People on assembly lines and in workshops stand for hours where there is no room for a stool, or where they must keep moving along the work. A supplier of workplace aids wants to offer them a passive sitting exoskeleton: a seat worn on the legs that is simply there when the wearer sits back.

It has to hold the wearer at the height he chooses. He must be able to lower that height while seated, with one hand. When he stands up and walks, it should follow his legs without drag, and nothing may scrape the floor. It is worn over trousers and ordinary work shoes, and is shared between shifts, so each wearer fits it without tools. It must run a full shift without charging. Floors are indoor concrete with traces of oil; sweat and dust are normal. Fingers and clothing must not be caught at the knee.

| Need | Target or limit |
|---|---|
| Wearer's weight | 120 kg, half on each leg |
| Mass, complete | 3.4 kg at most |
| Knee bend at which it holds | any angle from 20 to 70° |
| Knee bend free for walking, at every seat height | 60° |
| Shoe's free pitch against the lower leg | 40° toe down, 25° toe up |
| Length adjustment | thigh 65 mm, lower leg 75 mm |
| Waist | 850 to 1,100 mm |
| Shoe width at the heel | up to 85 mm |
| Width at each knee, so that the legs pass | 90 mm at most |
| Effort to lower the seat while seated | 40 N at most |
| Volume | 500 a year |

**Design reasoning**

## What sitting does to the knee

Half of 120 kg is 589 N on each leg. The worst case is the longest thigh setting with the knee bent 80° and the shin upright. The middle of the seat then lies 270 mm behind the knee: 589 × 0.270 = 159 N m. A wearer who slides back onto the middle of the seat's tail moves the load to about 347 mm, which gives 204 N m. I size the knee for that.

Walking is the opposite case: the knee must swing with almost no resistance.

## Holding 204 N m, then letting go

| Question | Chosen | Alternative | Why it loses |
|---|---|---|---|
| What holds the knee? | Lockable gas strut | Disc brake at the knee | At 30 mm radius it needs 6.8 kN of friction; four faces at 0.3 need 5.7 kN of clamping, which a finger must release |
| How does the knee run free? | Strut slides in a sleeve | Strut fixed at both ends | Its valve must stay open at each step, and its 150 N at 50 mm drags with 7.5 N m |
| What meets the floor? | Own rubber foot behind the heel | Plate under the shoe | It changes the sole's height and grip at every step |
| How are lengths set? | Button in a window | Friction clamp | With oil (0.1) and two faces, 589 N needs 2.9 kN of hand clamping |

The strut stands behind the knee, inside the links. Beside the knee, its 28 mm cylinder would bring the 76 mm width to 104 mm.

The strut's pins lie at (−20, 47) on the thigh and (−37, −216) on the shin, in mm forward of and above the knee axis. At 80° the strut passes 50.4 mm from the knee, so it carries 204 / 0.0504 = 4.0 kN of the 7.5 kN that it holds. Its 50 mm stroke locks the knee anywhere from 17 to 80°.

When the wearer stands, the cylinder slides up to 59 mm in two acetal rings. When he sits, it meets a 3 mm rubber buffer. The price is that the knee swings freely only as far as the angle at which the strut is locked.

## Steel where the pins pull

Mouldings would creep under the pins, so steel plates 1.5 mm thick join them.

- **Tie plates.** Two per shin hold the knee pin and the low pin together. They share about 4,050 − 589 N over 8.5 × 1.5 mm each beside the low pin's hole: 136 MPa.
- **Low pin.** The 8 mm pin bends between plates centred 20.25 mm either side of the middle. With the load spread over the 16 mm release head, 2,025 × 16.25 / 50.3 = 654 MPa, so it is a hardened dowel.
- **Knee plates.** One is staked into each thigh half. A 20 mm ring on the moulding passes the thigh's moment to it.
- **Knee pin.** 10 mm and hollow, in flanged bronze bushes whose flanges take side thrust.

The thigh's front wall continues as a drum round the knee axis, under a lip of the shin, so no wedge opens and shuts behind the wearer's knee. A guard on the sleeve covers the wedge at the back.

## Four lengths, no tools

Each side of the thigh has four windows 25 mm apart for a button of the seat; the shin has four at 29 mm for the shank's. The shank's button is moulded round an 8 × 5 mm steel key. On the hardened detent plate it bears with 589 / (8 × 1.5) = 49 MPa. The plate's foot is bent to a U, which ties the socket's mouth together when the shank pries it.

## Ankle free, weight elsewhere

A collar swivels on the foot's steel stem, and a stirrup is hinged to its front. They only guide the shoe. The stirrup's forks snap onto clips on the shoe harness, so the shoe can be freed by hand.

## One lever for two valves

Separate levers could let one seat drop before the other. One lever on the right thigh therefore pulls both valves through Bowden cables. Each valve needs 95 N; a 5:1 arm and its 8 N return spring make that 27 N at the wire. With lined sheaths and the bends on each route, the finger needs roughly 35 N.

The cable between the legs has a coupling, so each leg is built and serviced with its own cable. A threaded adjuster in each thigh makes the valves open together.

## Pieces for 1,000 legs a year

Both legs share their frames. Of the moulded pieces, only the thigh covers differ, and the lever and its rocker are fitted on the right alone. That keeps the moulds few.

| Family | Material | Process |
|---|---|---|
| Thigh and shin frames, seat shell, slide, shank, lever | PA6-GF30 | Moulded |
| Covers, guard, stirrup | PA6 | Moulded |
| Collar, rings, clips, studs, rocker | Acetal | Moulded |
| Strut seat | Acetal | Turned |
| Knee and tie plates | S355 | Laser-cut, reamed, zinc plated |
| Detent plate | 42CrMo4 | Laser-cut, bent, hardened |
| Knee pin | 42CrMo4 | Turned, hardened, ground |
| Foot stem; pitch pin | 11SMnPb30; stainless 303 | Turned |
| Knee bushes | Phosphor bronze | Turned |
| Guide sleeve | 6061-T6 | Sawn from drawn tube |
| Foot | NBR, for oily floors | Pressed round its stem |
| Belt, straps | Foam, polyester fabric | Cut, sewn |

Moulding asks for draft, 3 mm frame walls and 2 mm ribs. The frames part down the middle, so pins, strut and cable can be laid into one half before the other closes it. Covers are 1.8 mm thick and are pulled from behind.

Gas struts, release heads, dowels, buckles, cable fittings and screws are bought.

## Building and reaching it again

1. Join strut, release head and sleeve.
2. Lay strut, seat slide and the leg's cable into the left thigh half; close it and fit the cover.
3. Stand the pins in the left shin half, lower the plates, shank and thigh onto them, and close it.
4. Add the shin cover, ankle, foot, harness and seat.
5. Proof-load each leg, clip both to the belt, join the cables and set the adjusters.

The adjusters stay within a spanner's reach at the two longer seat settings. A punch through a 2.5 mm hole drives out the lever's pin.

## Against the brief

| Target | Verdict |
|---|---|
| 120 kg | Not yet met: at rest the strut carries 4.0 of its 7.5 kN, but sitting down can double that to 8.1 kN, so the stronger strut must be sized for it. The steel needs the same sum, and the mouldings need proof loading and tests of creep and fatigue |
| 3.4 kg | Missed: about 3.9 kg estimated (1.85 per leg, 0.17 for belt and hangers), and stronger legs and the walking catch will add to it. Will the buyer accept the excess, or pay for lighter frames? |
| Holds from 20 to 70° | Met: 17 to 80° |
| 60° free for walking at every seat height | Missed: free only to the locked angle, so a high seat must be lowered before a long walk, and a knee locked near 17° can trip the wearer. Before release, a catch must free the strut from the thigh while heel and rubber foot are both off the floor, and only then; that it grips again before he sits, and after he lifts a foot while seated, must be tested |
| Shoe pitch | To be tested: stops at 65° down and 50° up, but a shoe's heel may meet the shank near 30° up |
| Length adjustment | Met: 75 and 87 mm |
| Waist | Met: about 770 to 1,230 mm |
| 85 mm shoe | Met: 98 mm between the studs |
| 90 mm at the knee | Met: about 76 mm |
| 40 N effort | To be tested: about 35 N, depending on sheath friction; a stronger strut's valve may need more |
| No floor contact in walking, no trapped fingers or clothing | To be tested on wearers |
| Full shift without charging | Met: nothing to charge |
| Fitted without tools | Met: buttons, buckles and hook tape set every size |
| Oil, sweat and dust | Open: the foot's grip on oily concrete and the sleeve's running in dust must be tested; several steel parts, such as the knee pin, detent plate, dowels and springs, are only blackened or bare, and need a finish that resists sweat |
| 500 a year | Not costed: moulds and bought parts have still to be priced for this volume |

Two more limits remain. At the shortest settings and 80° of bend, with the shin upright, the seat's middle stands about 530 mm high, so this is a high seat. And the frames are sized for half the weight per leg, not for sitting on one. Shifting onto one leg doubles the strut's load to 8.1 kN, above the 7.5 kN that it holds, and can drop the wearer. Before release, each leg needs a stronger strut, and frames, plates and pins worked out and proof-loaded for all 120 kg, at some cost in mass. The model still lacks the walking catch, the stronger strut, the frames, plates and pins for all 120 kg, and the finishes that resist sweat.

design.py (build123d, millimetres) builds the pieces and their assembly, and ends with product, the parts list, where each made piece names the folder of its shop programs. Its other words: bodies: what moves as one, the first standing still; joins: how the copies of a body hold; joints: a tree, each at 0 in the pose drawn; stops: copies that meet at the end of a range; loops: pins that close a linkage; couples: gears, screws, belts and cables; followers: pushed along until they touch; springs: their two ends; cables: drawn only; order: each copy with the way it comes from, and how far; show: about six seconds of the product at work; stands: false if it is held, hung or bolted down; in_place: wound, tied or threaded where it sits; carries: the load of its use; yearly: how many are made in a year; spec: the ratings, loads, sizes and flows of such a product; tools: tool points with their payload; tolerances: datums, sizes and fits that matter, by piece. Part 1 of 3:

FILE: design.py
"""Chairless Chair: a passive sitting exoskeleton, two jointed legs on a waist belt."""

import functools
import math

from build123d import *


# Each link is drawn about the knee axis: X across the leg, Y forward, Z up along the link.
DRAFT, RIB_DRAFT = 1, 0.6
COVER_WALL, COVER_GAP, FRAME_WALL, RIB = 1.8, 0.3, 3, 2
STEEL, LASER_PLAY, REAMED_PLAY = 1.5, 0.2, 0.1  # all plates, and the play in their cut and their reamed holes
SHIN_GATES, GATE_RECESS = [(14.8, -12), (13.2, -19)], 0.3  # right and left half
PLAY, LEAD_IN = 0.25, 0.4  # between mouldings that slide, and at the mouths of the bores

# Knee and strut pivots
KNEE_MOST = 80
KNEE_PIN, STRUT_PIN, STRUT_PIN_LENGTH = 10, 8, 50
# The strut's pins bear in the steel plates; the frames' bores have more play, and their floors shut the pins in
TOP_BORE, LOW_BORE, BORE_FLOOR = STRUT_PIN + 2 * PLAY, STRUT_PIN + PLAY, STRUT_PIN_LENGTH / 2 + 0.15
TOP_PIN = (-20, 47)  # on the thigh
LOW_PIN = (-37, -216)  # on the shin
# The thigh's front wall runs on as a drum under the shin's lip, so that no gap opens and shuts behind the wearer's knee
DRUM_R, DRUM_GAP, DRUM_TURN, KNEE_LIP = 15.7, 0.6, (-30, -102), -5.5  # from and to, in degrees from straight ahead
SHEATH_SLOT = (2.8, 10.5)  # in the drum: half width, and its front end
# When the leg is straight, the drum's end meets a pin inside the shin
STOP_PIN, STOP_PIN_D, STOP_PIN_LENGTH, STOP_BOSS = (-4, -14), 6, 65, 10  # the cover's lower ribs shut it in
STOP_BORE = STOP_PIN_D + REAMED_PLAY
HUB_R, HUB_FACE = 11.1, 24
FORK = HUB_FACE - FRAME_WALL  # half the gap between the thigh's cheeks
BUSH_D, BUSH_BORE, BUSH_LENGTH, FLANGE_D, FLANGE = 12, KNEE_PIN + 0.1, 8.5, 18, 2.9
CHEEK_FACE, PIN_HEAD, PIN_END, PIN_BORE = 32.5, (14, 2), 34.9, (5.5, 63)  # the knee pin is hollow
CLIP_GROOVE = (8, 1.05)  # DIN 6799

# Thigh skin: height, back, half width of the back, crease, half width at the crease, front
THIGH_ROWS = [
    (-20, -14, 26.5, -3, 28.2, 12),
    (0, -22, 26.5, -10, 28.5, 19),
    (14, -27, 26.5, -15, 28.7, 25.5),
    (30, -32, 26.5, -20, 29, 33.5),
    (42, -33.5, 26.5, -21, 29.3, 39.5),
    (55, -29, 26.5, -15, 29.8, 45),
    (70, -17, 26.5, 0, 30.5, 51),
    (90, -3, 26.7, 22, 31, 55.5),
    (110, 6, 27.2, 38, 30.7, 57),
    (130, 10.5, 28, 44, 30.2, 57.5),
    (170, 12, 29.3, 44, 30.2, 58),
    (260, 12, 31.5, 44, 32.2, 59),
]
THIGH_CORNER = 6.5
THIGH_FRAME_HALF = (28.9, 29.6)  # the frame follows the cover up to these widths
THIGH_TOP, THIGH_COVER_TOP, THIGH_COVER_FOOT = 247, 241, 10.5
THIGH_COVER_EDGE = [(19, 1), (43.5, 48, 150), (57.5, 89, 45), (57.5, 106), (39, 124, 25), (37.5, THIGH_COVER_TOP, 4)]
THIGH_PAD = [(190, 28.8, 28.9), (198, 30.4, 32.6), (THIGH_TOP, 31.6, 33.6)]  # height, half width at its back and front
KNEE_RECESS = [(-45, 39), (70, -1)]  # the step behind which the shin's cheeks swing
RECESS_FACE, RECESS_DRAFT = 26, 0.7
GUARD_NOTCH = (19.5, 69)  # half width, top
SIDE_SCREW = (-9, 22.5)
INSERT, INSERT_BOSS = (4, 4), 7  # M3, set in hot: outside and length
SIDE_WASHER = (18, 1)  # between guard and knee plate
SIDE_SCREW_FACE = RECESS_FACE + (SIDE_SCREW[0] - KNEE_RECESS[0][0]) * math.tan(math.radians(RECESS_DRAFT))
THIGH_SCREWS = [(28, 34), (45.5, 74), (9, 92), (28.3, 171), (28.3, 237.5)]
THIGH_RIBS = [((45.5, 74), (9, 92)), ((9, 92), (58, 104))]
PLATE_PEG, PEG_D, PEG_LENGTH = (27, 80), 20, 3.5  # the ring through which a knee plate takes the thigh's moment
PEG_RIM = (23, 1.1)  # its tip, staked hot over the plate: across and high

# Seat slide
SEAT_PITCH = 25
SEAT_WINDOWS = [142 + SEAT_PITCH * i for i in range(4)]  # XS, S, M, L
SEAT_SIZE = 2
SEAT_BUTTON = (46, SEAT_WINDOWS[SEAT_SIZE])
SLIDE_SPAN = (SEAT_BUTTON[1] - 27, SEAT_BUTTON[1] + 109)  # its walls run on under the bend, and prop the seat's tail
CHANNEL_FLOOR, CHANNEL_HALF, WINDOW_WALL = (31, 33.6), 21.25, 24
CHANNEL_FOOT = SLIDE_SPAN[0] - SEAT_PITCH * SEAT_SIZE
TONGUE = (23.75, 3.4)  # half width, thickness
SLIDE_BACK, SLIDE_FLOOR, SLIDE_WALL, SLIDE_FORK = CHANNEL_FLOOR[1] + 0.05, 2.6, 3.4, 14  # the fork at its end lets the seat's ribs pass
SLIDE_RAMP = (-22, -6)  # from the buttons: its walls are at full height wherever size L bends them
BUTTON_HOUSING = (23.6, 40.3, 9.8)  # half width, underside, half length: it guides the buttons up to the windows
STOP_SCREW = 229  # holds the cover, and its head stops the slide
SEAT_SCREWS = [(x, z) for z in (222, 254) for x in (-15, 15)]

# Seat: flat in the middle with raised wings; it bends back under the buttock
SEAT_Y, SEAT_WALL, PAD = 61, 3, 10
SEAT_FLAT, WING_R, WING = 24, 90, 18
SEAT_BEND_Z, SEAT_BEND_R, SEAT_BEND = 262, 45, 56
SEAT_PULL = 35  # the outlines below are seen from this far above the front
SEAT_SHAPE = [(76, -74, 22), (84, -10, 120), (80, 78, 50), (30, 110, 60)]
PAD_SHAPE = [(34, -58, 14), (50, -16, 16), (83, -10, 12), (82, 74, 50), (30, 104, 60)]
VENT_D, VENTS = 4.5, [(42, -66), (58, -64), (54, -48)] + [(x, v) for x in (38, 58) for v in (6, 26, 46)]
# Ribs under the seat: place across, and the outline of their lower end, clear of the slide's bosses
SEAT_RIBS, SEAT_RIB = [(2.5, [(SEAT_Y + 0.5, 210), (53, 226), (53, 244)]), (7.7, [(SEAT_Y + 0.5, 226), (53, 244)]), (12.9, [(SEAT_Y + 0.5, 260)])], 2.4
RIB_RELIEF = (15, 3.6)  # the bevel for them on the thigh's top: half width, size
HANGER_RIVET = 50  # from the end of the bend

# Release lever: lifted, it opens both struts; the seats then sink under the wearer, or rise without him
LEVER_Z, LEVER_SWING = 217, 39
LEVER_Y, LEVER_BAR, LEVER_HEEL = (17.8, 22), 7, -6
PADDLE = [(37.8, 1), (50.5, -7)]
PADDLE_TOP, PADDLE_RIM = 37, 1.5
LEVER_SLOTS = (26.8, 30.6)  # in the frame, where it stops the lever, and in the cover
LEVER_PIN, LEVER_PIN_LENGTH, PUNCH_HOLE = 4, 18, 2.5  # the pin is driven out through the cover's back
ROCKER_Y, ROCKER_HALF, ROCKER_ENDS = 26, 7.5, (-18, 19)
ROCKER_TAIL, LEVER_SPRING_Y = 23, 24.5  # the spring lies ahead of the wires
SHEATH, WIRE, NIPPLE, CABLE_Y = 4.6, 1.25, 5, 19.8
# The rocker draws 12 of the right wire and 13 of the left, whose longer sheath (lined, bore 1.5) loses more: 11.3 reach each release arm
NIPPLES = [(18, -8), (-19.5, 0)]
WIRE_FANS, FAN_HALF = [(-128, -86), (71, 112)], 1  # the degrees through which each wire swings in its eye, and the room beside its middle
# The thigh's halves clamp the ferrule of the cable between the legs, and the adjuster of the leg's own sheath, in two cross walls
FITTING_D, FITTING_COLLAR, FITTING_GROOVE = 6, (8, 1.2), 3.7
FERRULE_SEAT, ADJUSTER_SEAT = (19, 20.5, THIGH_TOP - 3.8), (4, 23, 130)  # left of the middle, forward, and the wall's underside
ADJUSTER_THREAD, ADJUSTER_HEAD, ADJUSTER_TIP, ADJUSTER_NUT = (5, 20), 7, 11, (8, 2.5)  # M5, set 5 each way by its two nuts
SPANNER_WINDOW = (15, 118, 144)  # in the channel's floor, over both nuts; it lies open at sizes M and L: half width, foot, top
ELBOW_R, ELBOW_BEND, ELBOW_TURN, ELBOW_END = 14, 45, 15, 9  # the ferrule leads the cable out under the seat at its shortest setting
BRAID, COUPLING = 8, (20, 84)  # the hose over the cable between the legs, and its padded coupling
COUPLING_AT, COUPLING_TURN = (16, -48, 347), (0, 6, 8)  # its left end, from the left thigh
# Points and headings along the cables; the sheath bows in the thigh by the 10 that the knee sheds as it straightens
SHEATH_WAY = {
    "thigh": [((0, 10.3, 2), (0.04, -0.14, -1))],
    "shin": [((0.3, 9, -5.2), (0.04, -0.22, -1)), ((10, -14, -100), (0.12, -0.27, -1))],
}
CROSSOVER_WAY = {  # it passes behind the seats at every setting, and is 70 longer than the thighs can part
    "right": [((-32.5, -9, 305), (-0.25, -0.35, 0.9))],
    "left": [((-22, -43, 323), (0.35, -0.5, 0.8))],
}

# Shin
SHIN_END, SHIN_BACK = -365, -62
CHEEK_R, CHEEK_BEND = 19.5, (-63.5, -128)
SHIN_COVER_HALF = [(25.8, -390), (29, -180), (37.2, 25)]
SHIN_COVER_EDGE = [(10.4, -12.5, 2.5), (-31, -182, 200), (-33, SHIN_END)]
CHEEK_EDGE, CHEEK_BEVEL = [(14, -11.5), (20, 4, 14), (8, CHEEK_R + 1, 10)], (4, 1.15)  # its bevel: wide, deep
# A flange inside each cheek slides behind a raised lip on the frame's edge, and two ribs bear on the lip and on the frame's face
CHEEK_HOOK, HOOK_FACES = (11.5, -9, 7), (30.3, 32)  # from the knee axis: its edge, foot and tip; inside and outside
CHEEK_LIP = (2.9, 34)  # how far it laps the frame's face, and its outside
CHEEK_RIBS, CHEEK_RIB, RIB_GAP = [(CHEEK_LIP[1], 9.9), (CHEEK_FACE, STOP_PIN[1])], 1.2, 0.4  # the face that each meets, and its height
SHIN_CORNER = 5
GUARD_SLOT = -137
# Shin frame: height, front, half width, front corner radius
SHIN_ROWS = [(-385, -22, 23.7, 10), (-300, -18.5, 24.3, 10), (-216, -15, 25.6, 10), (-175, -14, 26.7, 9), (-140, -12.5, 27.7, 8), (-100, -7, 28.9, 7), (-60, 3, 30.1, 6.5), (-8, 16, 31.6, 6), (22, 23.5, 32.4, 6)]
# A flange along the back edge of each side wall keeps it from buckling; it passes beside the guard, and widens into the socket's roof
WALL_FLANGE, WALL_FLANGE_INSET = 2.2, 0.4  # thick, and ahead of the edge
WALL_FLANGE_EDGE = [(14, -228), (19.5, -212, 30), (19.5, -95), (27.5, -50)]  # across, height
TIE_FACE, TIE_W = (28.9, FORK), 10  # the tie plate's seat at the knee and at the low pin, and its width
LOW_BOSS, LOW_PAD = 14, (13, 26.45)  # round the low pin, inside and outside
SHIN_SCREWS = [(-22, -222), (-26, -323.2), (-26.5, -356)]  # the second stops the shank
COVER_SCREW, COVER_TAB = (15, -207), (-49, -46)
COLLAR, COLLAR_TONGUE = 4, 14

# Shank
SHANK_PITCH = 29
SHANK_WINDOWS = [-257 - SHANK_PITCH * i for i in range(4)]
SHANK_SIZE = 2
SHANK_BUTTON = SHANK_WINDOWS[SHANK_SIZE]
SHANK_Y, SHANK_W, SHANK_D, SHANK_TAPER = -44, 40, 24, 19
SHANK_BACK, SHANK_FRONT = SHANK_Y - SHANK_D / 2, SHANK_Y + SHANK_D / 2
SHANK_TOP, SHANK_END = SHANK_BUTTON + 28, -436
SOCKET_TOP = SHANK_TOP + SHANK_PITCH * SHANK_SIZE
DETENT_Y, DETENT_W = SHANK_BACK - 0.2, 40
# At the socket's mouth the detent plate is bent to a U, which takes the shank's prying and hooks on a peg in each half
DETENT_FOOT, DETENT_U, DETENT_BEND = SHIN_END + 0.4, (SHANK_W / 2 + PLAY, 21.6, 18), 3  # inside half width, depth, height; radius
DETENT_PEG, DETENT_PEG_D = (-43.5, DETENT_FOOT + DETENT_U[2] / 2), 10
NUT_SEAT = SHANK_END + 26

# Buttons
BUTTON_W, BUTTON_H, BUTTON_R, BUTTON_NOSE = 11.5, 8.5, 2.5, 6
BUTTON_RAMP, RAMP_ANGLE, WINDOW_DISH = 2.3, 30, 1  # pressed to within its ramp, it slides under the wall; the dish lets a fingertip follow
BUTTON_BODY, BUTTON_GUIDE, BUTTON_SHOULDER, BUTTON_TRAVEL = 9, 14, 14.5, 6.3
BUTTON_KEY, BUTTON_PEG = (8, 5, 12), 5  # key steel DIN 6880, bare on the button's upper face
POCKET_FLOOR = SHANK_BACK + 21

# Springs: wire, outside, active coils, free length, fitted length
SHANK_SPRING = (0.6, 8, 4, 16, POCKET_FLOOR - DETENT_Y - BUTTON_BODY)
SEAT_SPRING = (0.7, 7.5, 13, 37, 2 * (WINDOW_WALL - BUTTON_BODY))
LEVER_SPRING = (0.5, 6.8, 13, 33, 26)
RELEASE_SPRING = (0.6, 7.5, 12, 35, 22)

# Strut, drawn along Z from the pin that carries each part
STROKE = 50
CYLINDER_D, CYLINDER_LENGTH, CYLINDER_BORE, CYLINDER_END, SEPARATOR, ROD_GUIDE = 28, 146, 25, 4, 8, 18
ROD_D, ROD_END, ROD_THREAD, PISTON_D, PISTON = 10, 25, 15, 24.9, 12  # rod thread M10 x 1
VALVE_PIN, VALVE_PROUD = 4, 5
HEAD_W, HEAD_D, HEAD_TOP = 16, 18, 33
RELEASE_PIVOT, RELEASE_CABLE, RELEASE_SWING = (-3.7, 17.5), (15.5, 10), 34  # across and along; across and forward
RELEASE_NOSE, RELEASE_ARM = (0.3, 2), (13.5, 17)  # the round nose that lifts the valve pin 2.1: across, radius; the arm's underside and top
BRACKET, SHEATH_SOCKET = (RELEASE_ARM[1] + RELEASE_SPRING[4], 47), 5  # the spring under it draws the wire back
WIRE_SLIT = 1.4  # in the bracket and the arm
SPACER = (10, 11)  # slim, so that the cover's screws pass it
SLEEVE_D, SLEEVE_WALL, SLEEVE_TOP, SLEEVE_LENGTH = 32, 1, 8, 144
# The cylinder runs in two split rings, and stays in both with the leg straight; their pegs snap into the sleeve, and the cylinder keeps them from springing out
GLIDE_RINGS, GLIDE_LENGTH, GLIDE_PLAY, GLIDE_GAP, GLIDE_PEG = (-82, -131), 8, 0.2, 5.5, (4, 0.7)
STRUT_SEAT, STRUT_SEAT_TOP, BUFFER, BUFFER_D, BUFFER_STUD = 13, 10, 3, 26, 8
GUARD_HALF, GUARD_BACK, GUARD_LENGTH, GUARD_TOP = 17.8, -18, 186, (18, 11)  # its top and that corner's radius follow the thigh's notch; its foot ends above the shin cover's screws
GUARD_FLARE = (-118, 3)  # from there its foot leans back so many degrees, and keeps a fingertip out of the shin's slot
GUARD_SCREW, SLEEVE_SCREW, SEAT_PILOT_DEPTH = (0, 8.5), (0, -8.5), 14  # from above, and from the front
GUARD_EDGE = [(26, GUARD_TOP[0] + 4), (31, -14, 10), (17, -40, 30), (11, -110, 200), (-6, -GUARD_LENGTH, 4)]

# Ankle and foot: the collar swivels on the foot's stem, and the stirrup is hinged to its front
RING_D, RING_H, RING_RIB, RIB_WING = 29, 12, (1, 2.8), 21  # the rib round its middle: proud, high; it flares to the stirrup's gussets
JOURNAL, FOOT_WASHER, RING_WALL = 10, 1.6, 2.6
ANKLE_Z = SHANK_END - FOOT_WASHER - 0.2 - RING_H / 2
HINGE_Y, KNUCKLE_R, KNUCKLE = 22, 5, 4.5
LUG, LUG_SLOT = 4.7, 1.4  # the collar's three lugs; the pin's clip lies in a slot between them
LUGS_HALF, PITCH_CLIP_AT = 1.5 * LUG + LUG_SLOT, -(LUG + LUG_SLOT) / 2
PITCH_PIN, PITCH_PIN_LENGTH, PITCH_HOLES, PITCH_GROOVE = 4, 26, (4.1, 4.2), (3.2, 0.65)  # holes in collar and stirrup; DIN 6799
# Flat horns on the stirrup's knuckles meet the collar's shoulders; a worn shoe reaches neither stop, as walking takes -42 and its heel meets the shank at about +30
PITCH_RANGE, HORN_FACES, HORN = (-65, 50), (2, 0), 10  # the lower and the upper face ahead of the hinge, and their height
FOOT_D, FOOT_H, FOOT_EDGE = 48, 27, 10
FOOT_TOP = SHANK_END - 15
STEM_HEAD, STEM_NECK, STEM_THREAD, STEM_THREADED, STEM_TOP = (22, 3), (14, 7), 8, 16, NUT_SEAT + 11
# Stirrup band, one arm: across, forward, rise, height
STIRRUP_ROWS = [(0, 29.1, 0, 15), (20, 30.2, 0, 20.5), (39, 36.6, 2, 22), (54, 50, 8, 22), (62, 70, 17, 22), (62, 87, 25.5, 22), (58.6, 104, 34.5, 22.5), (57.4, 116, 41, 24.5)]
STIRRUP_T, EYE_D = 3.6, 28
SHOE_PIVOT = (57.5, 130, 48)
CLIP = (22, 24, 6)
# The stirrup's forks snap onto the clips, square to the pull of walking, and come off with a hand's 50 N
CLIP_NECK, FORK_BARB, FORK_MOUTH = 11, 0.35, 15
FORK_TURN = math.degrees(math.atan2(SHOE_PIVOT[2], SHOE_PIVOT[1] - HINGE_Y))
STUD_D, STUD_FLANGE, CLIP_FLOOR = 7, (20, 2), 2.1
HIP_RANGE = (-15, 70)  # of the thigh link from upright: the end of a stride, and the deepest seat

# Straps: a step is a flat (length,) or a bend (angle, radius of the middle layer, skew)
WEBBING = 1.5
SHOE_STRAP_W, HEEL_STRAP_W, HANGER_W, THIGH_STRAP_W, BELT_STRAP_W = 25, 38, 25, 38, 38
SHOE_STRAP_X = SHOE_PIVOT[0] - STIRRUP_T / 2 - 0.2  # the end of the clip's neck
CLIP_FACE, STRAP_SEAT = SHOE_STRAP_X + STIRRUP_T + 0.4, SHOE_STRAP_X - 3 * WEBBING
STUD_END = CLIP_FACE + CLIP_FLOOR + 0.15
SOLE, HEEL, INSTEP = (12, 46), (44, 85), (42, 62)  # radius, depth
SOLE_TURN, HEEL_TURN, INSTEP_TURN = -25, -112, 145  # from straight down
STRAP_HOLE, HEEL_GAP = 4, 2
INSTEP_LAP = 45  # degrees that each half laps the other's bend: their hook tape sets a girth of 335 to 435
THIGH_STRAP_TILT, THIGH_STRAP_EDGE, THIGH_STRAP_REACH = 28, 29, 122
WING_RIVET = (17, 226)  # along the wing, and height
BUCKLE_BAR, BUCKLE_SPAN, BELT_BUCKLE_SPAN = 3.4, 42, 56
LADDER_LOCK = (12.5, 16)  # its edge bar, beyond the bar that the webbing goes round
LOOP_R = (BUCKLE_BAR + WEBBING) / 2
HANGER_X, HANGER_DROP, HANGER_SEWN = 64, 26, 19
HANGER_LENGTH = 180  # both are cut alike, and are set between 55 and 145 from buckle to rivet
BELT_FOAM, BELT_FACING = 5, 1
BELT_T = BELT_FOAM + BELT_FACING
BELT_FLAT, BELT_CORNER, BELT_SIDE, BELT_FRONT = 82, 72, 74, 100
BELT_HIGH, BELT_RISE = (84, 58), 88  # at the back and at the front; how far the front stands higher
PAD_WRAP, TAIL_WRAP = 45, 80  # degrees round the front; with both tails the belt fits waists of 765 to 1230
BINDING, SEAM = 6, 0.5
PANEL_WRAP, KEEPER_AT, KEEPER = 30, 84, (14, 54)  # degrees round the corner; the keeper's width and height

# Small fasteners
SCREW, SCREW_PILOT, SCREW_CLEAR, SCREW_WELL, SCREW_FLOOR, BOSS_D = 2.9, 2.3, 3.2, 6, 3.5, 9.6
SEAT_SCREW, SEAT_PILOT, SHOE_SCREW, SHOE_PILOT, RIVET = 4.2, 3.3, 3.5, 2.8, 4
STRAP_WASHER = 0.8

POSES = {
    "right": dict(foot=(180, 0), turn=-47, tilt=-9.2, lean=13, bend=63.5, swivel=-20, pitch=-1, shoe=10),
    "left": dict(foot=(-181, 35), turn=-12, tilt=3.7, lean=26, bend=64, swivel=31, pitch=11, shoe=8),
}
BELT_PLACE, BELT_TURN = (-95, 16, 816), -28  # the middle of its back

SIDE = Plane.YZ  # (y, z), along X
BACK = Plane.XZ  # (x, z), along -Y
PLAN = Plane.XY  # (x, y), along Z
FAR = 80


def slope(degrees):
    return math.tan(math.radians(degrees))


def polar(radius, angle, along=0):
    """The point at that radius and angle, or one so far along the tangent there."""
    return tuple(Vector(radius, along).rotate(Axis.Z, angle))[:2]


def turns(corners):
    """Each corner (a, b) as a point, and each (a, b, radius) as the three points of its arc."""
    points, out = [Vector(*c[:2]) for c in corners], []
    for before, here, after, corner in zip(points[-1:] + points, points, points[1:] + points[:1], corners):
        back, on = (before - here).normalized(), (after - here).normalized()
        radius, half = sum(corner[2:]), math.radians(back.get_angle(on)) / 2
        reach = radius / math.tan(half)
        out.append((here + back * reach, here + (back + on).normalized() * radius * (1 / math.sin(half) - 1), here + on * reach) if radius else (here,))
    return out


def outline(corners):
    """A closed wire of lines and arcs through the corners."""
    bends, edges = turns(corners), []
    for turn, following in zip(bends, bends[1:] + bends[:1]):
        edges += [Edge.make_three_point_arc(*turn)] if len(turn) == 3 else []
        edges.append(Edge.make_line(turn[-1], following[0]))
    return Wire(edges)


def profile(corners):
    """The face inside an outline, looking up whichever way the corners run."""
    area = sum(a[0] * b[1] - b[0] * a[1] for a, b in zip(corners, corners[1:] + corners[:1]))
    return Face(outline(corners if area > 0 else corners[::-1]))


def both_sides(corners):
    return corners + [(-c[0], *c[1:]) for c in reversed(corners)]


def rectangle(a0, a1, b0, b1, radius=0):
    return [(a0, b0, radius), (a1, b0, radius), (a1, b1, radius), (a0, b1, radius)]


def strip(a, b, width):
    """The corners of a rib from a to b."""
    side = (Vector(*b) - Vector(*a)).normalized().rotate(Axis.Z, 90) * width / 2
    return [(p[0] + s * side.X, p[1] + s * side.Y) for p, s in ((a, 1), (a, -1), (b, -1), (b, 1))]


def smooth(rows, step):
    """Rows at even steps of their first column, on curves that pass through the given ones without overshooting."""
    rates = [[(v - u) / (b[0] - a[0]) for u, v in zip(a, b)] for a, b in zip(rows, rows[1:])]
    slopes = [rates[0], *([2 * p * q / (p + q) if p * q > 0 else 0 for p, q in zip(a, b)] for a, b in zip(rates, rates[1:])), rates[-1]]
    count, out = round((rows[-1][0] - rows[0][0]) / step), []
    for i in range(count + 1):
        z = rows[0][0] + (rows[-1][0] - rows[0][0]) * i / count
        k = min(sum(row[0] <= z for row in rows), len(rows) - 1) - 1
        h = rows[k + 1][0] - rows[k][0]
        t = (z - rows[k][0]) / h
        out.append([(1 + 2 * t) * (1 - t) ** 2 * a + t * (1 - t) ** 2 * h * p + t * t * (3 - 2 * t) * b + t * t * (t - 1) * h * q for a, b, p, q in zip(rows[k], rows[k + 1], slopes[k], slopes[k + 1])])
    return out


def steepness(rows, k, column):
    """How much deeper than its thickness a slanted wall lies in the section of row k."""
    a, b = rows[max(k - 1, 0)], rows[min(k + 1, len(rows) - 1)]
    return math.hypot(1, (b[column] - a[column]) / (b[0] - a[0]))


def slab(corners, plane, start, end, draft=0):
    """A sketch on a plane, extruded from start to end along its normal; it widens on the way by draft."""
    wire = profile(corners).outer_wire()
    if not draft:
        return Solid.extrude(plane.offset(start) * Face(wire), plane.z_dir * (end - start))
    far = wire.offset_2d(abs(end - start) * slope(draft), kind=Kind.INTERSECTION)
    return Solid.make_loft([plane.offset(start) * wire, plane.offset(end) * far], ruled=True)


def post(centre, d, plane, start, end, draft=0):
    """A round boss or hole on a plane, d across at start; it widens toward end by draft."""
    base = Plane(plane.from_local_coords((*centre, start)), z_dir=plane.z_dir * (1 if end > start else -1))
    length = abs(end - start)
    return Solid.make_cone(d / 2, d / 2 + length * slope(draft), length, base) if draft else Solid.make_cylinder(d / 2, length, base)


def lead_in(centre, d, mouth, way):
    """The chamfer at the mouth of a bore across a link; way is the side to which it opens."""
    return post(centre, d - 0.2, SIDE, mouth - way * (LEAD_IN + 0.1), mouth + way * 0.2, 45)


def plate_face(shape, holes, windows=()):
    """The flat of a steel plate; holes are centre and size."""
    with BuildSketch() as flat:
        add(profile(shape))
        for centre, d in holes:
            with Locations(centre):
                Circle(d / 2, mode=Mode.SUBTRACT)
        for window in windows:
            add(profile(window), mode=Mode.SUBTRACT)
    return flat.face()


def turned(corners):
    """A piece revolved about Z from its half section (radius, height)."""
    with BuildPart() as piece:
        with BuildSketch(BACK):
            add(profile(corners))
        revolve(axis=Axis.Z)
    return piece.part


def tube(outside, bore, length):
    with BuildPart() as piece:
        with BuildSketch():
            Circle(outside / 2)
            Circle(bore / 2, mode=Mode.SUBTRACT)
        extrude(amount=length)
    return piece.part


# Thigh link


def knee_recess(face, draft, rise):
    """All that lies within the link's width, which steps in to face at the knee."""
    ends = []
    for y, z in KNEE_RECESS:
        x = face + (y - KNEE_RECESS[0][0]) * slope(draft)
        ends.append(BACK.offset(-y) * outline(both_sides([(x, -FAR), (x, z + rise), (x + 14, z + rise + 20), (x + 14, 300)])))
    return Solid.make_loft(ends, ruled=True)


@functools.cache
def thigh_skin(inset):
    """The thigh cover's outside, or what lies inset within it, open toward the front."""
    rows, sections = smooth(THIGH_ROWS, 14), []
    for k, (z, back, back_half, crease, half, _) in enumerate(rows):
        corners = [(back_half - inset, back + inset * steepness(rows, k, 1), THIGH_CORNER - inset), (half - inset, crease), (half - inset + (66 - crease) * slope(DRAFT), 66)]
        sections.append(PLAN.offset(z) * outline(both_sides(corners)))
    return Solid.make_loft(sections) & knee_recess(RECESS_FACE - inset, RECESS_DRAFT, inset / 3)


@functools.cache
def thigh_core(inset):
    """The right half of the thigh frame, or what lies inset within it; it follows the cover."""
    rows = smooth([(z, back, min(back_half, THIGH_FRAME_HALF[0]), crease, THIGH_FRAME_HALF[1] if z > CHANNEL_FOOT else half, front) for z, back, back_half, crease, half, front in THIGH_ROWS], 14)
    sections, deep = [], COVER_WALL + COVER_GAP + inset
    for k, (z, back, back_half, crease, half, front) in enumerate(rows):
        back, front = back + deep * steepness(rows, k, 1), front - inset * steepness(rows, k, 5)
        lean, start = half * slope(DRAFT), -1 - inset
        corners = [(start, back), (back_half - deep, back + lean, THIGH_CORNER + 0.5 - deep), (half - deep, crease + inset / 3), (half - deep + (front - crease) * slope(DRAFT), front - lean, 4.5 - inset), (start, front)]
        sections.append(PLAN.offset(z) * outline(corners))
    return Solid.make_loft(sections) & knee_recess(HUB_FACE - inset, 0, 1 + inset / 3)


def thigh_cover_shape():
    """The cover's outline, seen from the side."""
    return [(-FAR, THIGH_COVER_FOOT + 1), (9, THIGH_COVER_FOOT, 4), (12, 1.2), *THIGH_COVER_EDGE, (-FAR, THIGH_COVER_TOP - 1.5)]


def lever_slot(length, start=20, end=40):
    return slab(rectangle(LEVER_Y[0] - 0.3, LEVER_Y[1] + 0.3, LEVER_Z - length / 2, LEVER_Z + length / 2), SIDE, start, end)


@functools.cache
def thigh_cover_moulding():
    with BuildPart() as cover:
        add(thigh_skin(0))
        # Raised pads at the top
        add(Solid.make_loft([PLAN.offset(z) * outline(both_sides([(back - 4, 15.5), (back, 18.5), (front, 41)])) for z, back, front in THIGH_PAD], ruled=True))
        add(thigh_skin(COVER_WALL), mode=Mode.SUBTRACT)
        add(slab(thigh_cover_shape(), SIDE, -FAR, FAR), mode=Mode.INTERSECT)
        # Notch for the guard
        add(slab(rectangle(-GUARD_NOTCH[0], GUARD_NOTCH[0], -FAR, GUARD_NOTCH[1], 2), BACK, 5, 40, DRAFT), mode=Mode.SUBTRACT)
        # Boss for the stop screw
        add(post((0, STOP_SCREW), 6, BACK, -CHANNEL_FLOOR[0], -13, RIB_DRAFT))
        add(post((0, STOP_SCREW), SCREW_PILOT - 0.2, BACK, -15, -CHANNEL_FLOOR[0], 0.5), mode=Mode.SUBTRACT)
    return cover.part


@functools.cache
def make_plain_thigh_cover():
    with BuildPart() as cover:
        add(thigh_cover_moulding())
        add(post(SIDE_SCREW, 3.4, SIDE, -FAR, FAR), mode=Mode.SUBTRACT)
    return cover.part


def lever_openings():
    """The slot for the lever, and the hole for a punch behind its pin."""
    return [lever_slot(LEVER_SLOTS[1]), post((0, LEVER_Z), PUNCH_HOLE, BACK, 0, -LEVER_Y[0])]


def make_lever_thigh_cover():
    with BuildPart() as cover:
        add(make_plain_thigh_cover())
        add(lever_openings(), mode=Mode.SUBTRACT)
    return cover.part


def drum_shape(inset=0):
    """Seen from the side: down the ramp from the front wall, and round the knee axis to the stop pin."""
    r, (start, end) = DRUM_R - inset, DRUM_TURN
    return [polar(r, start, 30), (*polar(r, start, -r * slope((start - end) / 2)), r), polar(r, end, -0.2)]


def thigh_frame_shape():
    """The frame's outline, seen from the side: the drum, the hub round which the stop pin swings, and the rounded top."""
    drum, end = drum_shape(), DRUM_TURN[1]
    hub = [polar(HUB_R, end, -0.2), (*polar(HUB_R, end, -HUB_R - 0.5), HUB_R), (-10, 6, 2.5), (-21, 8.5)]
    return [(FAR, drum[0][1]), *drum, *hub, (-34, 32), (-FAR, 32), (-FAR, THIGH_TOP), (60, THIGH_TOP, 34), (62, 200), (FAR, 200)]


def thigh_openings(more=0):
    """What is cut from the parting face: the fork for the strut, and the channel's mouth."""
    fork = [(-FAR, -FAR), (11, -FAR), (11, -8.5), (7, 0), (-4, 68), (-10, 72), (-FAR, 72)]
    mouth = rectangle(CHANNEL_FLOOR[1] + 8, FAR, CHANNEL_FOOT + 0.3, THIGH_TOP + 20)
    return [slab(fork, SIDE, FORK + more, -5, DRAFT), slab(mouth, SIDE, CHANNEL_HALF + more, -5, RIB_DRAFT)]


def sheath_slot(more=0):
    return slab(rectangle(-10, SHEATH_SLOT[1] + more, -20, 0), SIDE, SHEATH_SLOT[0] + more, -5, DRAFT)


def rib_relief(more=0):
    y, z = CHANNEL_FLOOR[1], THIGH_TOP - RIB_RELIEF[1] - more
    return slab([(y + 1, z - 1), (y + 1, z + 6), (y - 6, z + 6)], SIDE, RIB_RELIEF[0] + more, -5, RIB_DRAFT)


def screw_wells(places, heads, more=0):
    """Wells from outside over the screws that join two halves: for the heads, or to core the bosses."""
    return [post(place, SCREW_WELL + 2 * more, SIDE, (SCREW_FLOOR if heads else 16) - more, 40, RIB_DRAFT) for place in places]


def screw_holes(places, heads):
    if heads:
        return [post(place, SCREW_CLEAR, SIDE, -1, SCREW_FLOOR + 1) for place in places]
    return [post(place, SCREW_PILOT - 0.15, SIDE, 14, -1, 0.5) for place in places]


def gate_recess(place):
    """A shallow step in the parting face, clear of the scar where the other half is fed."""
    y, z = place
    return slab(rectangle(y - 6, FAR, z - 2.8, z + 2.8), SIDE, GATE_RECESS, -1, 10)


def peg_core():
    return post(PLATE_PEG, PEG_D - 2 * FRAME_WALL, SIDE, 32, 10, DRAFT)


@functools.cache
def thigh_half():
    """What both halves of the thigh frame share, drawn on the right."""
    floor, ledge = CHANNEL_FLOOR, SLIDE_BACK + TONGUE[1] + PLAY
    with BuildPart() as inside:
        # Floor and end wall of the channel, the ledge over the slide's tongue, the seat of the buttons
        add(slab(rectangle(floor[0], floor[1] - 0.2, CHANNEL_FOOT - 2.5, THIGH_TOP + 5), SIDE, 0, 32, 0.5))
        add(slab(rectangle(floor[0] - 1, floor[1] + 1, *SPANNER_WINDOW[1:]), SIDE, SPANNER_WINDOW[0], -1, DRAFT), mode=Mode.SUBTRACT)
        add(slab(rectangle(floor[0] + 0.5, 60, CHANNEL_FOOT - 2.2, CHANNEL_FOOT - 0.2), SIDE, 0, 32, 0.5))
        add(slab(rectangle(ledge, ledge + 2.6, CHANNEL_FOOT - 1, THIGH_TOP + 5), SIDE, CHANNEL_HALF, 32))
        add(slab(rectangle(ledge + 1, 57, CHANNEL_FOOT - 0.8, THIGH_TOP + 5), SIDE, WINDOW_WALL, 32))
        # Cross walls behind the floor for the ferrule and the adjuster, a flat for its nuts, and the drum at the knee
        x, y, z = ADJUSTER_SEAT
        add([slab(rectangle(12, floor[0] + 1, low + 0.3, top), SIDE, 0, 32, RIB_DRAFT) for low, top in ((z, z + FITTING_GROOVE - 0.3), (FERRULE_SEAT[2], THIGH_TOP + 2))])
        add(slab(rectangle(y - 5.5, y + 5.5, z, z + FITTING_GROOVE), SIDE, 0, x + 5.5))
        add(slab(drum_shape(-1) + drum_shape(FRAME_WALL)[::-1], SIDE, 0, HUB_FACE, RIB_DRAFT))
        add([slab(strip(a, b, RIB), SIDE, FORK, 32, RIB_DRAFT) for a, b in THIGH_RIBS])
        add([post(place, BOSS_D, SIDE, 0, 32, RIB_DRAFT) for place in THIGH_SCREWS])
        # Bosses under the knee plate, its peg, and the boss of the side screw's insert
        add([post(TOP_PIN, 15, SIDE, FORK, 32, DRAFT), post(PLATE_PEG, PEG_D + 2.5, SIDE, FORK, 32, DRAFT)])
        add([post(PLATE_PEG, PEG_D, SIDE, FORK - STEEL, FORK + 1), post(PLATE_PEG, PEG_D, SIDE, FORK - STEEL, FORK - PEG_LENGTH, -10)])
        add(peg_core(), mode=Mode.SUBTRACT)
        add(post(SIDE_SCREW, INSERT_BOSS, SIDE, FORK - STEEL, FORK + 1))
        add(thigh_core(FRAME_WALL / 2), mode=Mode.INTERSECT)
    with BuildPart() as frame:
        add(thigh_core(0))
        add(thigh_core(FRAME_WALL), mode=Mode.SUBTRACT)
        add(thigh_openings(), mode=Mode.SUBTRACT)
        add([inside.part, post(SIDE_SCREW, 8, SIDE, HUB_FACE - 1, SIDE_SCREW_FACE - COVER_WALL - 0.05)])
        add(slab(thigh_frame_shape(), SIDE, 0, 40, -RIB_DRAFT), mode=Mode.INTERSECT)
        windows = [slab(seat_window(z), SIDE, 22, 32, DRAFT) + slab(seat_window(z), SIDE, THIGH_FRAME_HALF[1] - COVER_WALL - COVER_GAP - WINDOW_DISH, 29.5, 45) for z in SEAT_WINDOWS]
        bores = [post((0, 0), BUSH_D - 0.05, SIDE, 15, 32), lead_in((0, 0), BUSH_D, HUB_FACE, 1), post(SIDE_SCREW, INSERT[0], SIDE, 15, 32)]
        bores += [post(TOP_PIN, TOP_BORE, SIDE, 15, BORE_FLOOR), lead_in(TOP_PIN, TOP_BORE, FORK, -1)]
        # Half seats in the parting face for the cover's boss, its screw and the lever's pin
        seats = [post((0, STOP_SCREW), 7, BACK, -10, -19), post((0, STOP_SCREW), SCREW_CLEAR, BACK, -28, -36), post((0, LEVER_Z), LEVER_PIN + 0.15, BACK, -10, -36)]
        # The stop pin's seat in the drum's end, and the sheath's way through the drum
        knee = [post(STOP_PIN, STOP_PIN_D, SIDE, -1, 32), sheath_slot()]
        add([*windows, *bores, *seats, *knee, rib_relief()], mode=Mode.SUBTRACT)
    return frame.part


def seat_window(z):
    high, long = BUTTON_H / 2 + PLAY, BUTTON_W / 2 + PLAY
    return rectangle(SEAT_BUTTON[0] - high, SEAT_BUTTON[0] + high, z - long, z + long, BUTTON_R)


def notch(seat, d, low, high):
    """The way from the parting face to a seat in a cross wall."""
    (x, y, z), r = seat, d / 2
    return slab([(-1, y - r - 0.25), (x + r, y - r - 0.03, r - 0.1), (x + r, y + r + 0.03, r - 0.1), (-1, y + r + 0.25)], PLAN, z + low, z + high)


def ferrule_notch(more=0):
    """With room for the ferrule's collars."""
    collar, thick = FITTING_COLLAR
    collars = [notch(FERRULE_SEAT, collar + 0.2 + 2 * more, low - 0.05 - more, low + thick + 0.05 + more) for low in (-thick, FITTING_GROOVE)]
    return notch(FERRULE_SEAT, FITTING_D + 2 * more, -1, FITTING_GROOVE + 1) + collars


def fitting_tongue(seat, d):
    """It closes the notch of the other half, holds the fitting there, and locates the halves."""
    (x, y, z), r = seat, d / 2
    return slab(rectangle(y - r + 0.1, y + r - 0.1, z + 0.55, z + FITTING_GROOVE - 0.55), SIDE, r - x, 1, 0.5)


def lever_spring_seat():
    """Where the lever's spring bears on the side wall."""
    return Vector(WINDOW_WALL - 1, LEVER_SPRING_Y, LEVER_Z - ROCKER_TAIL * math.cos(math.radians(LEVER_SWING / 2)))


def staked(half):
    """A half with its ring's tip spread over the knee plate, which keeps the plate on the ring and the bush."""
    face, (d, high) = FORK - STEEL, PEG_RIM
    with BuildPart() as frame:
        add(half)
        add(post(PLATE_PEG, d, SIDE, face, face - PEG_LENGTH), mode=Mode.SUBTRACT)
        add(post(PLATE_PEG, d, SIDE, face, face - high) - peg_core())
    return frame.part


@functools.cache
def thigh_right_half():
    x, y, z = lever_spring_seat()
    with BuildPart() as frame:
        add(thigh_half())
        add([post((y, z), 7.5, SIDE, x, x + 2.5), post((y, z), 4.5, SIDE, x - 2.5, x + 1)])
        add([fitting_tongue(FERRULE_SEAT, FITTING_D), fitting_tongue(ADJUSTER_SEAT, ADJUSTER_THREAD[0] + 0.2)])
        add([*screw_wells(THIGH_SCREWS, True), *screw_holes(THIGH_SCREWS, True), lever_slot(LEVER_SLOTS[0])], mode=Mode.SUBTRACT)
    return frame.part


def make_thigh_frame_right():
    return staked(thigh_right_half())


@functools.cache
def thigh_left_half():
    """Drawn on the right."""
    with BuildPart() as frame:
        add(thigh_half())
        add([*screw_wells(THIGH_SCREWS, False), *screw_holes(THIGH_SCREWS, False)], mode=Mode.SUBTRACT)
        add([ferrule_notch(), notch(ADJUSTER_SEAT, ADJUSTER_THREAD[0] + 0.2, -1, FITTING_GROOVE + 1)], mode=Mode.SUBTRACT)
    return frame.part


def make_thigh_frame_left():
    with BuildPart() as frame:
        add(staked(thigh_left_half()))
        mirror(about=SIDE, mode=Mode.REPLACE)
    return frame.part


def knee_plate_fits():
    """Centre and size of the reamed holes, for the bush and the top pin."""
    return [((0, 0), BUSH_D + REAMED_PLAY), (TOP_PIN, STRUT_PIN + REAMED_PLAY)]


def knee_plate_face(fits):
    """With holes for the peg and the insert's boss, and a window that saves weight."""
    (y, z), (top_y, top_z) = PLATE_PEG, TOP_PIN
    shape = [(-11, -11, 10.5), (11, -11, 10.5), (11, 12, 30), (20, 48, 60), (y + 18, z, 13), (y, z + 18, 13), (top_y - 11, top_z + 2.5, 8), (-16, 9, 6), (-11, 4.5, 4)]
    window = [(3, 20, 3), (19, 63, 5), (7, 72, 5), (-10, 50, 8)]
    return plate_face(shape, [*fits, (PLATE_PEG, PEG_D + LASER_PLAY), (SIDE_SCREW, INSERT_BOSS + 1)], [window])


def make_knee_plate():
    with BuildPart() as plate:
        extrude(knee_plate_face(knee_plate_fits()), amount=STEEL)
    return plate.part


# Release lever, drawn about its pivot at half its swing


def paddle_plane():
    """Through the paddle's middle, looking up."""
    a, b = (Vector(x, 0, z) for x, z in PADDLE)
    return Plane(a, x_dir=b - a, z_dir=(b - a).cross(Vector(0, 1, 0)))


def paddle_shape():
    """The paddle's outline on that plane."""
    length, back = math.dist(*PADDLE), LEVER_Y[0]
    return [(-0.2, back), (length, back, 5), (length - 0.5, PADDLE_TOP, 4), (0.5, PADDLE_TOP, 4)]


def paddle_dish():
    """The shallow hollow for a fingertip."""
    length, rim = math.dist(*PADDLE), PADDLE_RIM + 1
    return slab(rectangle(rim + 0.5, length - rim - 0.5, LEVER_Y[1] + 1.5, PADDLE_TOP - rim, 1.5), paddle_plane(), 1.2, 2.1, 55)


def make_lever():
    (y0, y1), half = LEVER_Y, LEVER_BAR / 2
    with BuildPart() as paddle:
        add(slab(strip(*PADDLE, 3.2), BACK, -PADDLE_TOP, -y0, DRAFT))
        add(slab(paddle_shape(), paddle_plane(), -5, 5), mode=Mode.INTERSECT)
    with BuildPart() as lever:
        add(slab([(LEVER_HEEL, -half, 1), (38, -half, 4), (44.5, -4.8), (45.5, -2.6), (37, half, 8), (LEVER_HEEL, half, 1)], BACK, -y1, -y0, 0.5))
        add(paddle.part)
        add([post((0, 0), LEVER_PIN, BACK, 0, -FAR), paddle_dish()], mode=Mode.SUBTRACT)
    return lever.part


def make_rocker():
    y0, y1, groove = LEVER_Y[0], LEVER_Y[1] + 0.1, LEVER_BAR / 2 + 0.1
    seat = Rot(0, -LEVER_SWING / 2, 0) * Pos(lever_spring_seat() - (LEVER_SPRING[4], 0, LEVER_Z))
    tail = Plane(seat * Rot(90, 0, 0))
    with BuildPart() as rocker:
        add(slab(rectangle(*ROCKER_ENDS, -ROCKER_HALF, ROCKER_HALF, 2), BACK, -ROCKER_Y, -y1, DRAFT))
        # Flanks of the groove that takes the lever
        add([slab(rectangle(LEVER_HEEL, ROCKER_ENDS[1] - 3, side * (groove + 0.05), side * (ROCKER_HALF - 0.4)), BACK, -y0, -y1 - 1, RIB_DRAFT) for side in (1, -1)])
        add(post((0, 0), 9, BACK, 0.2 - CHANNEL_FLOOR[0], 1 - ROCKER_Y, DRAFT))
        # Tail with a peg for the spring
        add(slab([(-4, -3.5, 1), (0, -3.5), (0, -1.2), (2.5, -1), (2.5, 1), (0, 1.2), (0, 4), (7, 19), (0, 19), (-4, 3)], tail, y1 - LEVER_SPRING_Y, LEVER_SPRING_Y - y1, DRAFT))
        # Eyes for the cables' nipples; their slits fan out, so that the wires leave them straight
        for (x, z), (start, end) in zip(NIPPLES, WIRE_FANS):
            add([post((x, z), 7.8, BACK, -y1, -end, -RIB_DRAFT) for end in (y0 + 0.6, ROCKER_Y + 0.5)])
            add(post((x, z), NIPPLE + 0.1, BACK, -ROCKER_Y - 1, 0, 0.5), mode=Mode.SUBTRACT)
            fan = [polar(0, start, -FAN_HALF), polar(6, start, -FAN_HALF), polar(6, end, FAN_HALF), polar(0, end, FAN_HALF)]
            add(slab([(x + a, z + b) for a, b in fan], BACK, 0, -CABLE_Y - 1), mode=Mode.SUBTRACT)
        add(post((0, 0), LEVER_PIN - 0.05, BACK, 0, -FAR), mode=Mode.SUBTRACT)
    return rocker.part


def elbow_place(share=1):
    """A place along the ferrule's bend, with Z along the cable."""
    return Pos(0, -ELBOW_R, FITTING_GROOVE + FITTING_COLLAR[1] + 0.3) * Rot(ELBOW_BEND * share, 0, 0) * Pos(0, ELBOW_R, 0)

def make_ferrule():
    """Drawn from the groove between its two collars."""
    (collar, thick), r, start, bore = FITTING_COLLAR, FITTING_D / 2, elbow_place(0), SHEATH / 2 + 0.05
    with BuildPart() as ferrule:
        add(turned(rectangle(bore, r, -thick, start.position.Z)))
        add([turned(rectangle(bore, collar / 2, z, z + thick)) for z in (-thick, FITTING_GROOVE)])
        # Half of its groove is square, and keeps it from turning in the notch
        add(slab(rectangle(0.5, r, 0.05 - r, r - 0.05, 0.5), Plane(Rot(0, 0, ELBOW_TURN)), 0, FITTING_GROOVE) - post((0, 0), 2 * bore, PLAN, -1, FAR))
        with BuildSketch(Plane(start)):
            Circle(FITTING_D / 2)
            Circle(bore, mode=Mode.SUBTRACT)
        revolve(axis=Axis(start.position - (0, ELBOW_R, 0), (1, 0, 0)), revolution_arc=ELBOW_BEND)
        add(elbow_place() * turned([(bore, 0), (FITTING_D / 2, 0), (FITTING_D / 2, 2), (BRAID / 2, 4), (BRAID / 2, ELBOW_END), (bore, ELBOW_END)]))
    return ferrule.part


def make_cable_coupling():
    """The two legs' cables hook together in it, and it locks both sheaths."""
    (d, length), bore = COUPLING, SHEATH / 2 + 0.05
    return turned([(bore, 0), (d / 2, 0, 3), (d / 2, length, 3), (bore, length)])


# Shin link


def shin_cover_back(inset):
    """The cover's back seen from the side: up the socket, along the cheeks and over the knee."""
    r, bend = CHEEK_R - inset, Vector(CHEEK_BEND[0] + inset, CHEEK_BEND[1] - inset / 6)
    lean = math.atan2(-bend.X, -bend.Y) - math.asin(r / bend.length)  # of the cheek's back edge
    top = math.radians(3)
    turn = (math.pi / 2 - lean - top) / 2
    corner = Vector(-math.cos(lean + turn), math.sin(lean + turn)) * r / math.cos(turn)
    return [(40, SHIN_END - 20), (SHIN_BACK + inset, SHIN_END - 20), (bend.X, bend.Y, 60 - inset), (corner.X, corner.Y, r), (40, corner.Y + (40 - corner.X) * math.tan(top))]


@functools.cache
def shin_skin(inset):
    """The shin cover's outside, or what lies inset within it, open toward the front."""
    with BuildPart() as skin:
        with BuildSketch(SIDE):
            add(profile(shin_cover_back(inset)))
        extrude(amount=45, both=True)
        # The sides are arcs that flare toward the knee, with draft
        for side in (1, -1):
            flank = Edge.make_three_point_arc(*((side * (x - inset), -70, z) for x, z in SHIN_COVER_HALF))
            a, b = flank @ 0, flank @ 1
            rest = Wire.make_polygon([b, (side * 60, -70, b.Z), (side * 60, -70, a.Z), a], close=False)
            add(Solid.extrude(Face(Wire([flank, *rest.edges()])), (side * 120 * slope(DRAFT), 120, 0)), mode=Mode.SUBTRACT)
        fillet([e for e in skin.edges() if abs(e.center().X) > 15 and e.center().Y < 39 and e.center().Z > SHIN_END - 19], SHIN_CORNER - inset)
    return skin.part


def shin_cover_shape():
    """The cover's front edge and its round cheek, seen from the side."""
    return [(-FAR, SHIN_END + 0.5), *SHIN_COVER_EDGE[::-1], *CHEEK_EDGE, (-FAR, CHEEK_R + 1)]


def guard_slot():
    """The slot in the back for the guard; it widens where the thigh swings."""
    return both_sides([(GUARD_NOTCH[0] - 0.7, GUARD_SLOT + 0.8, 3), (GUARD_NOTCH[0] + 0.3, -95), (27.2, -50), (HOOK_FACES[0], -20), (HOOK_FACES[0], 40)])


def hook_shape(more=0):
    """The flange inside a cheek, seen from the side: behind the knee pin and over it."""
    edge, foot, tip = CHEEK_HOOK
    return [(-30, foot - 0.2 - more), (more - edge, foot - more), (more - edge, edge - more), (tip + more, edge + 0.2 - more), (tip + more, 21), (-30, 21)]


def cheek_bevels(more=0):
    """What is taken off round the front of both cheeks."""
    flank, (wide, deep) = Edge.make_three_point_arc(*SHIN_COVER_HALF), CHEEK_BEVEL
    at = flank.param_at_point(flank.closest_points(Vertex(SHIN_COVER_HALF[-1][0], 0, 0))[0])
    (x, z, _), lean = flank @ at, flank % at
    face = Plane((x + 70 * slope(DRAFT), 0, z), x_dir=(slope(DRAFT), 1, 0), z_dir=Vector(slope(DRAFT), 1, 0).cross(Vector(lean.X, 0, lean.Y)))
    edge = [(-20, -30), (CHEEK_EDGE[0][0] + 4, -30), *CHEEK_EDGE, (-20, CHEEK_R + 1)]
    kept = slab(edge, face, -deep - more, 0.3, -math.degrees(math.atan2(wide, deep)))
    bevel = slab(rectangle(4, 30, -18, 30), face, -deep - more, 0.3) - kept
    return [bevel, bevel.mirror(SIDE)]


def window_shape(z, more, radius=BUTTON_R):
    w, h = BUTTON_W / 2 + more, BUTTON_H / 2 + more
    return rectangle(-w, w, z - h, z + h, radius)


def window_panel(more, foot=SHIN_END - 10):
    """The sunk panel round the size windows."""
    return rectangle(-10 - more, 10 + more, foot, SHANK_WINDOWS[0] + 17 + more, 5)


@functools.cache
def make_shin_cover():
    with BuildPart() as hooks:
        add(slab(hook_shape(), SIDE, -FAR, FAR))
        add(slab(rectangle(0.25 - HOOK_FACES[1], HOOK_FACES[1] - 0.25, -FAR, FAR), BACK, -CHEEK_HOOK[2] - 1, 40, 0.5), mode=Mode.INTERSECT)
        add([slab(rectangle(side * (face + RIB_GAP), side * 45, z - CHEEK_RIB / 2, z + CHEEK_RIB / 2), BACK, -3, 30, 0.5) for side in (1, -1) for face, z in CHEEK_RIBS])
        add(shin_skin(COVER_WALL / 2), mode=Mode.INTERSECT)
    with BuildPart() as cover:
        add(shin_skin(0))
        add(shin_skin(COVER_WALL), mode=Mode.SUBTRACT)
        add(hooks.part)
        add(slab(window_panel(1.6), BACK, -SHIN_BACK - 2.3, -SHIN_BACK - 0.2))
        add(slab(shin_cover_shape(), SIDE, -FAR, FAR), mode=Mode.INTERSECT)
        add([slab(guard_slot(), BACK, -12, FAR, RIB_DRAFT), *cheek_bevels()], mode=Mode.SUBTRACT)
        add(slab(window_panel(0), BACK, -SHIN_BACK - 0.5, -SHIN_BACK + 3, 25), mode=Mode.SUBTRACT)
        # Windows that flare outward for a fingertip
        add([slab(window_shape(z, WINDOW_DISH + 0.65), BACK, 50, FAR) for z in SHANK_WINDOWS], mode=Mode.SUBTRACT)
        add([slab(window_shape(z, WINDOW_DISH + 0.65), BACK, -SHIN_BACK - COVER_WALL + 0.15, -SHIN_BACK - 0.3, 35) for z in SHANK_WINDOWS], mode=Mode.SUBTRACT)
        # Bosses for the screws from the front
        places = [(side * COVER_SCREW[0], COVER_SCREW[1]) for side in (1, -1)]
        add([post(place, 6, BACK, -COVER_TAB[0], -SHIN_BACK, RIB_DRAFT) for place in places])
        add([post(place, SCREW_PILOT - 0.1, BACK, 11 - COVER_TAB[0], -COVER_TAB[0], 0.5) for place in places], mode=Mode.SUBTRACT)
    return cover.part


@functools.cache
def shin_core(inset):
    """The right half of the shin frame, or what lies inset within it, open toward the back."""
    rows, sections = smooth(SHIN_ROWS, 22), []
    for k, (z, front, half, radius) in enumerate(rows):
        front -= inset * steepness(rows, k, 1)
        corners = [(-1 - inset, -FAR - inset), (half - inset, -FAR - inset), (half - inset, front - half * slope(1.5), radius - inset), (-1 - inset, front)]
        sections.append(PLAN.offset(z) * outline(corners))
    return Solid.make_loft(sections)


def shin_frame_back(inset=0):
    """The frame's back edge, which stays inside the cover: its foot, its bend and its corner at the knee."""
    return shin_cover_back(COVER_WALL + 2.2 + inset)[1:4]


def shin_frame_shape():
    """The frame's outline, seen from the side."""
    foot, bend, corner = shin_frame_back()
    return [(40, SHIN_END - 0.5), (foot[0], SHIN_END - 0.5), bend, corner, (13, 15.5, 12), (11.4, KNEE_LIP), (40, KNEE_LIP)]


def wall_flange():
    """A band that follows the frame's back edge, trimmed to its outline as seen from behind."""
    back, front = ([foot, bend, corner[:2]] for foot, bend, corner in map(shin_frame_back, (WALL_FLANGE_INSET, WALL_FLANGE_INSET + WALL_FLANGE)))
    (x, low), (_, high) = WALL_FLANGE_EDGE[0], WALL_FLANGE_EDGE[-1]
    return slab(back + front[::-1], SIDE, x, 32, RIB_DRAFT) & slab([*WALL_FLANGE_EDGE, (34, high), (34, low)], BACK, 0, FAR)


def tie_plane(side=1):
    """The tie plate's outer face: its X and Y run as Y and Z of the shin, from the knee axis."""
    lean = (TIE_FACE[0] - TIE_FACE[1]) / -LOW_PIN[1]
    return Plane((side * TIE_FACE[0], 0, 0), x_dir=(0, 1, 0), z_dir=(1, 0, -side * lean))


def tie_fits():
    """Centre and size of the reamed holes, for the knee pin and the low pin."""
    return [((0, 0), KNEE_PIN + REAMED_PLAY), ((LOW_PIN[0], -math.hypot(LOW_PIN[1], TIE_FACE[0] - TIE_FACE[1])), STRUT_PIN + REAMED_PLAY)]


def tie_shape(more=0):
    """Straight along the line of pull, with an eye at each end; the knee's runs on round the stop pin's boss."""
    low, half = Vector(*tie_fits()[1][0]), TIE_W / 2 + more
    knee_eye, low_eye, length = KNEE_PIN + more, STRUT_PIN + 0.5 + more, low.length
    side = [(knee_eye + 0.5, knee_eye, knee_eye - 1), (knee_eye + 0.5, -20, 15 + more), (half, -36, 30), (half, 24 - length, 60), (low_eye + 1, -length - low_eye, low_eye - 1)]
    turn = math.degrees(math.atan2(low.X, -low.Y))
    return [(*tuple(Vector(a, b).rotate(Axis.Z, turn))[:2], radius) for a, b, radius in both_sides(side)]


def tie_plate_face(fits):
    return plate_face(tie_shape(), [*fits, (STOP_PIN, STOP_BOSS + 0.6)])


def make_tie_plate():
    with BuildPart() as plate:
        extrude(tie_plate_face(tie_fits()), amount=STEEL)
    return plate.part


def detent_face(flanges=0, holes=()):
    """The plate's back, with reliefs over its bends; in the flat its flanges reach that far beyond the bends' start."""
    (half, _, high), edge = DETENT_U, DETENT_W / 2
    start, top = half - DETENT_BEND, DETENT_FOOT + high
    shape = [(start + flanges, DETENT_FOOT), (start + flanges, top), (start - 1, top, 0.95), (start - 1, top + 2, 0.95), (edge, top + 2), (edge, SOCKET_TOP - 0.1, 1.5)]
    slots = [rectangle(side * 9.5, side * 16.5, z - 24, z + 24, 3.4) for side in (1, -1) for z in (SHANK_WINDOWS[0] - 1, SHANK_WINDOWS[2] + 5)]  # they save weight
    return plate_face(both_sides(shape), holes, [window_shape(z, 0.3, 1.5) for z in SHANK_WINDOWS] + slots)


def make_detent_plate():
    (half, deep, high), r = DETENT_U, DETENT_BEND
    flange = [(half - r - 0.5, 0), (half, 0, r), (half, -deep), (half + STEEL, -deep), (half + STEEL, STEEL, r + STEEL), (half - r - 0.5, STEEL)]
    with BuildPart() as plate:
        extrude(detent_face(), amount=STEEL)
        add([slab([(side * x, *rest) for x, *rest in flange], BACK, -DETENT_FOOT, -DETENT_FOOT - high) for side in (1, -1)])
        add(post((DETENT_PEG[1], DETENT_Y - DETENT_PEG[0]), DETENT_PEG_D + LASER_PLAY, SIDE, -FAR, FAR), mode=Mode.SUBTRACT)
    return plate.part


def detent_pocket(more=0):
    """For a flange of the detent plate."""
    half, deep, high = DETENT_U
    return slab(rectangle(DETENT_Y - STEEL - 0.02 - more, DETENT_Y + deep + 0.3 + more, SHIN_END + 0.1 - more, DETENT_FOOT + high + 0.3 + more), SIDE, half + STEEL + 0.1 + more, 17, 0.5)


def socket_mouth(more=0):
    """It stands clear of the shank's back, which bears on the detent plate."""
    half, back, front = SHANK_W / 2 + PLAY + more, SHANK_BACK - 0.6 - more, SHANK_FRONT + PLAY + more
    return slab([(-5, back - 0.25), (half, back, 4), (half, front), (-5, front + 0.25)], PLAN, SHIN_END - 30, SHIN_END + 0.3)


def tie_seat(more=0):
    return slab(tie_shape(0.3 + more), tie_plane(), more, -12, 3)


def detent_groove(more=0):
    return slab(rectangle(DETENT_Y - STEEL - 0.05 - more, DETENT_Y + 0.1 + more, SHIN_END - 0.1, SOCKET_TOP + more), SIDE, DETENT_W / 2 + PLAY + more, -1, 0.5)


def knee_reliefs(more=0):
    """Room for the thigh's drum under the lip, and for the cover's flange behind the cheek's edge."""
    lip = post((0, 0), 2 * (DRUM_R + DRUM_GAP - HUB_FACE * slope(RIB_DRAFT) + more), SIDE, HUB_FACE + 0.7 + more, -1, RIB_DRAFT)
    return [lip, slab(hook_shape(0.3 + more), SIDE, HOOK_FACES[1] + 0.15 + more, -1, DRAFT)]
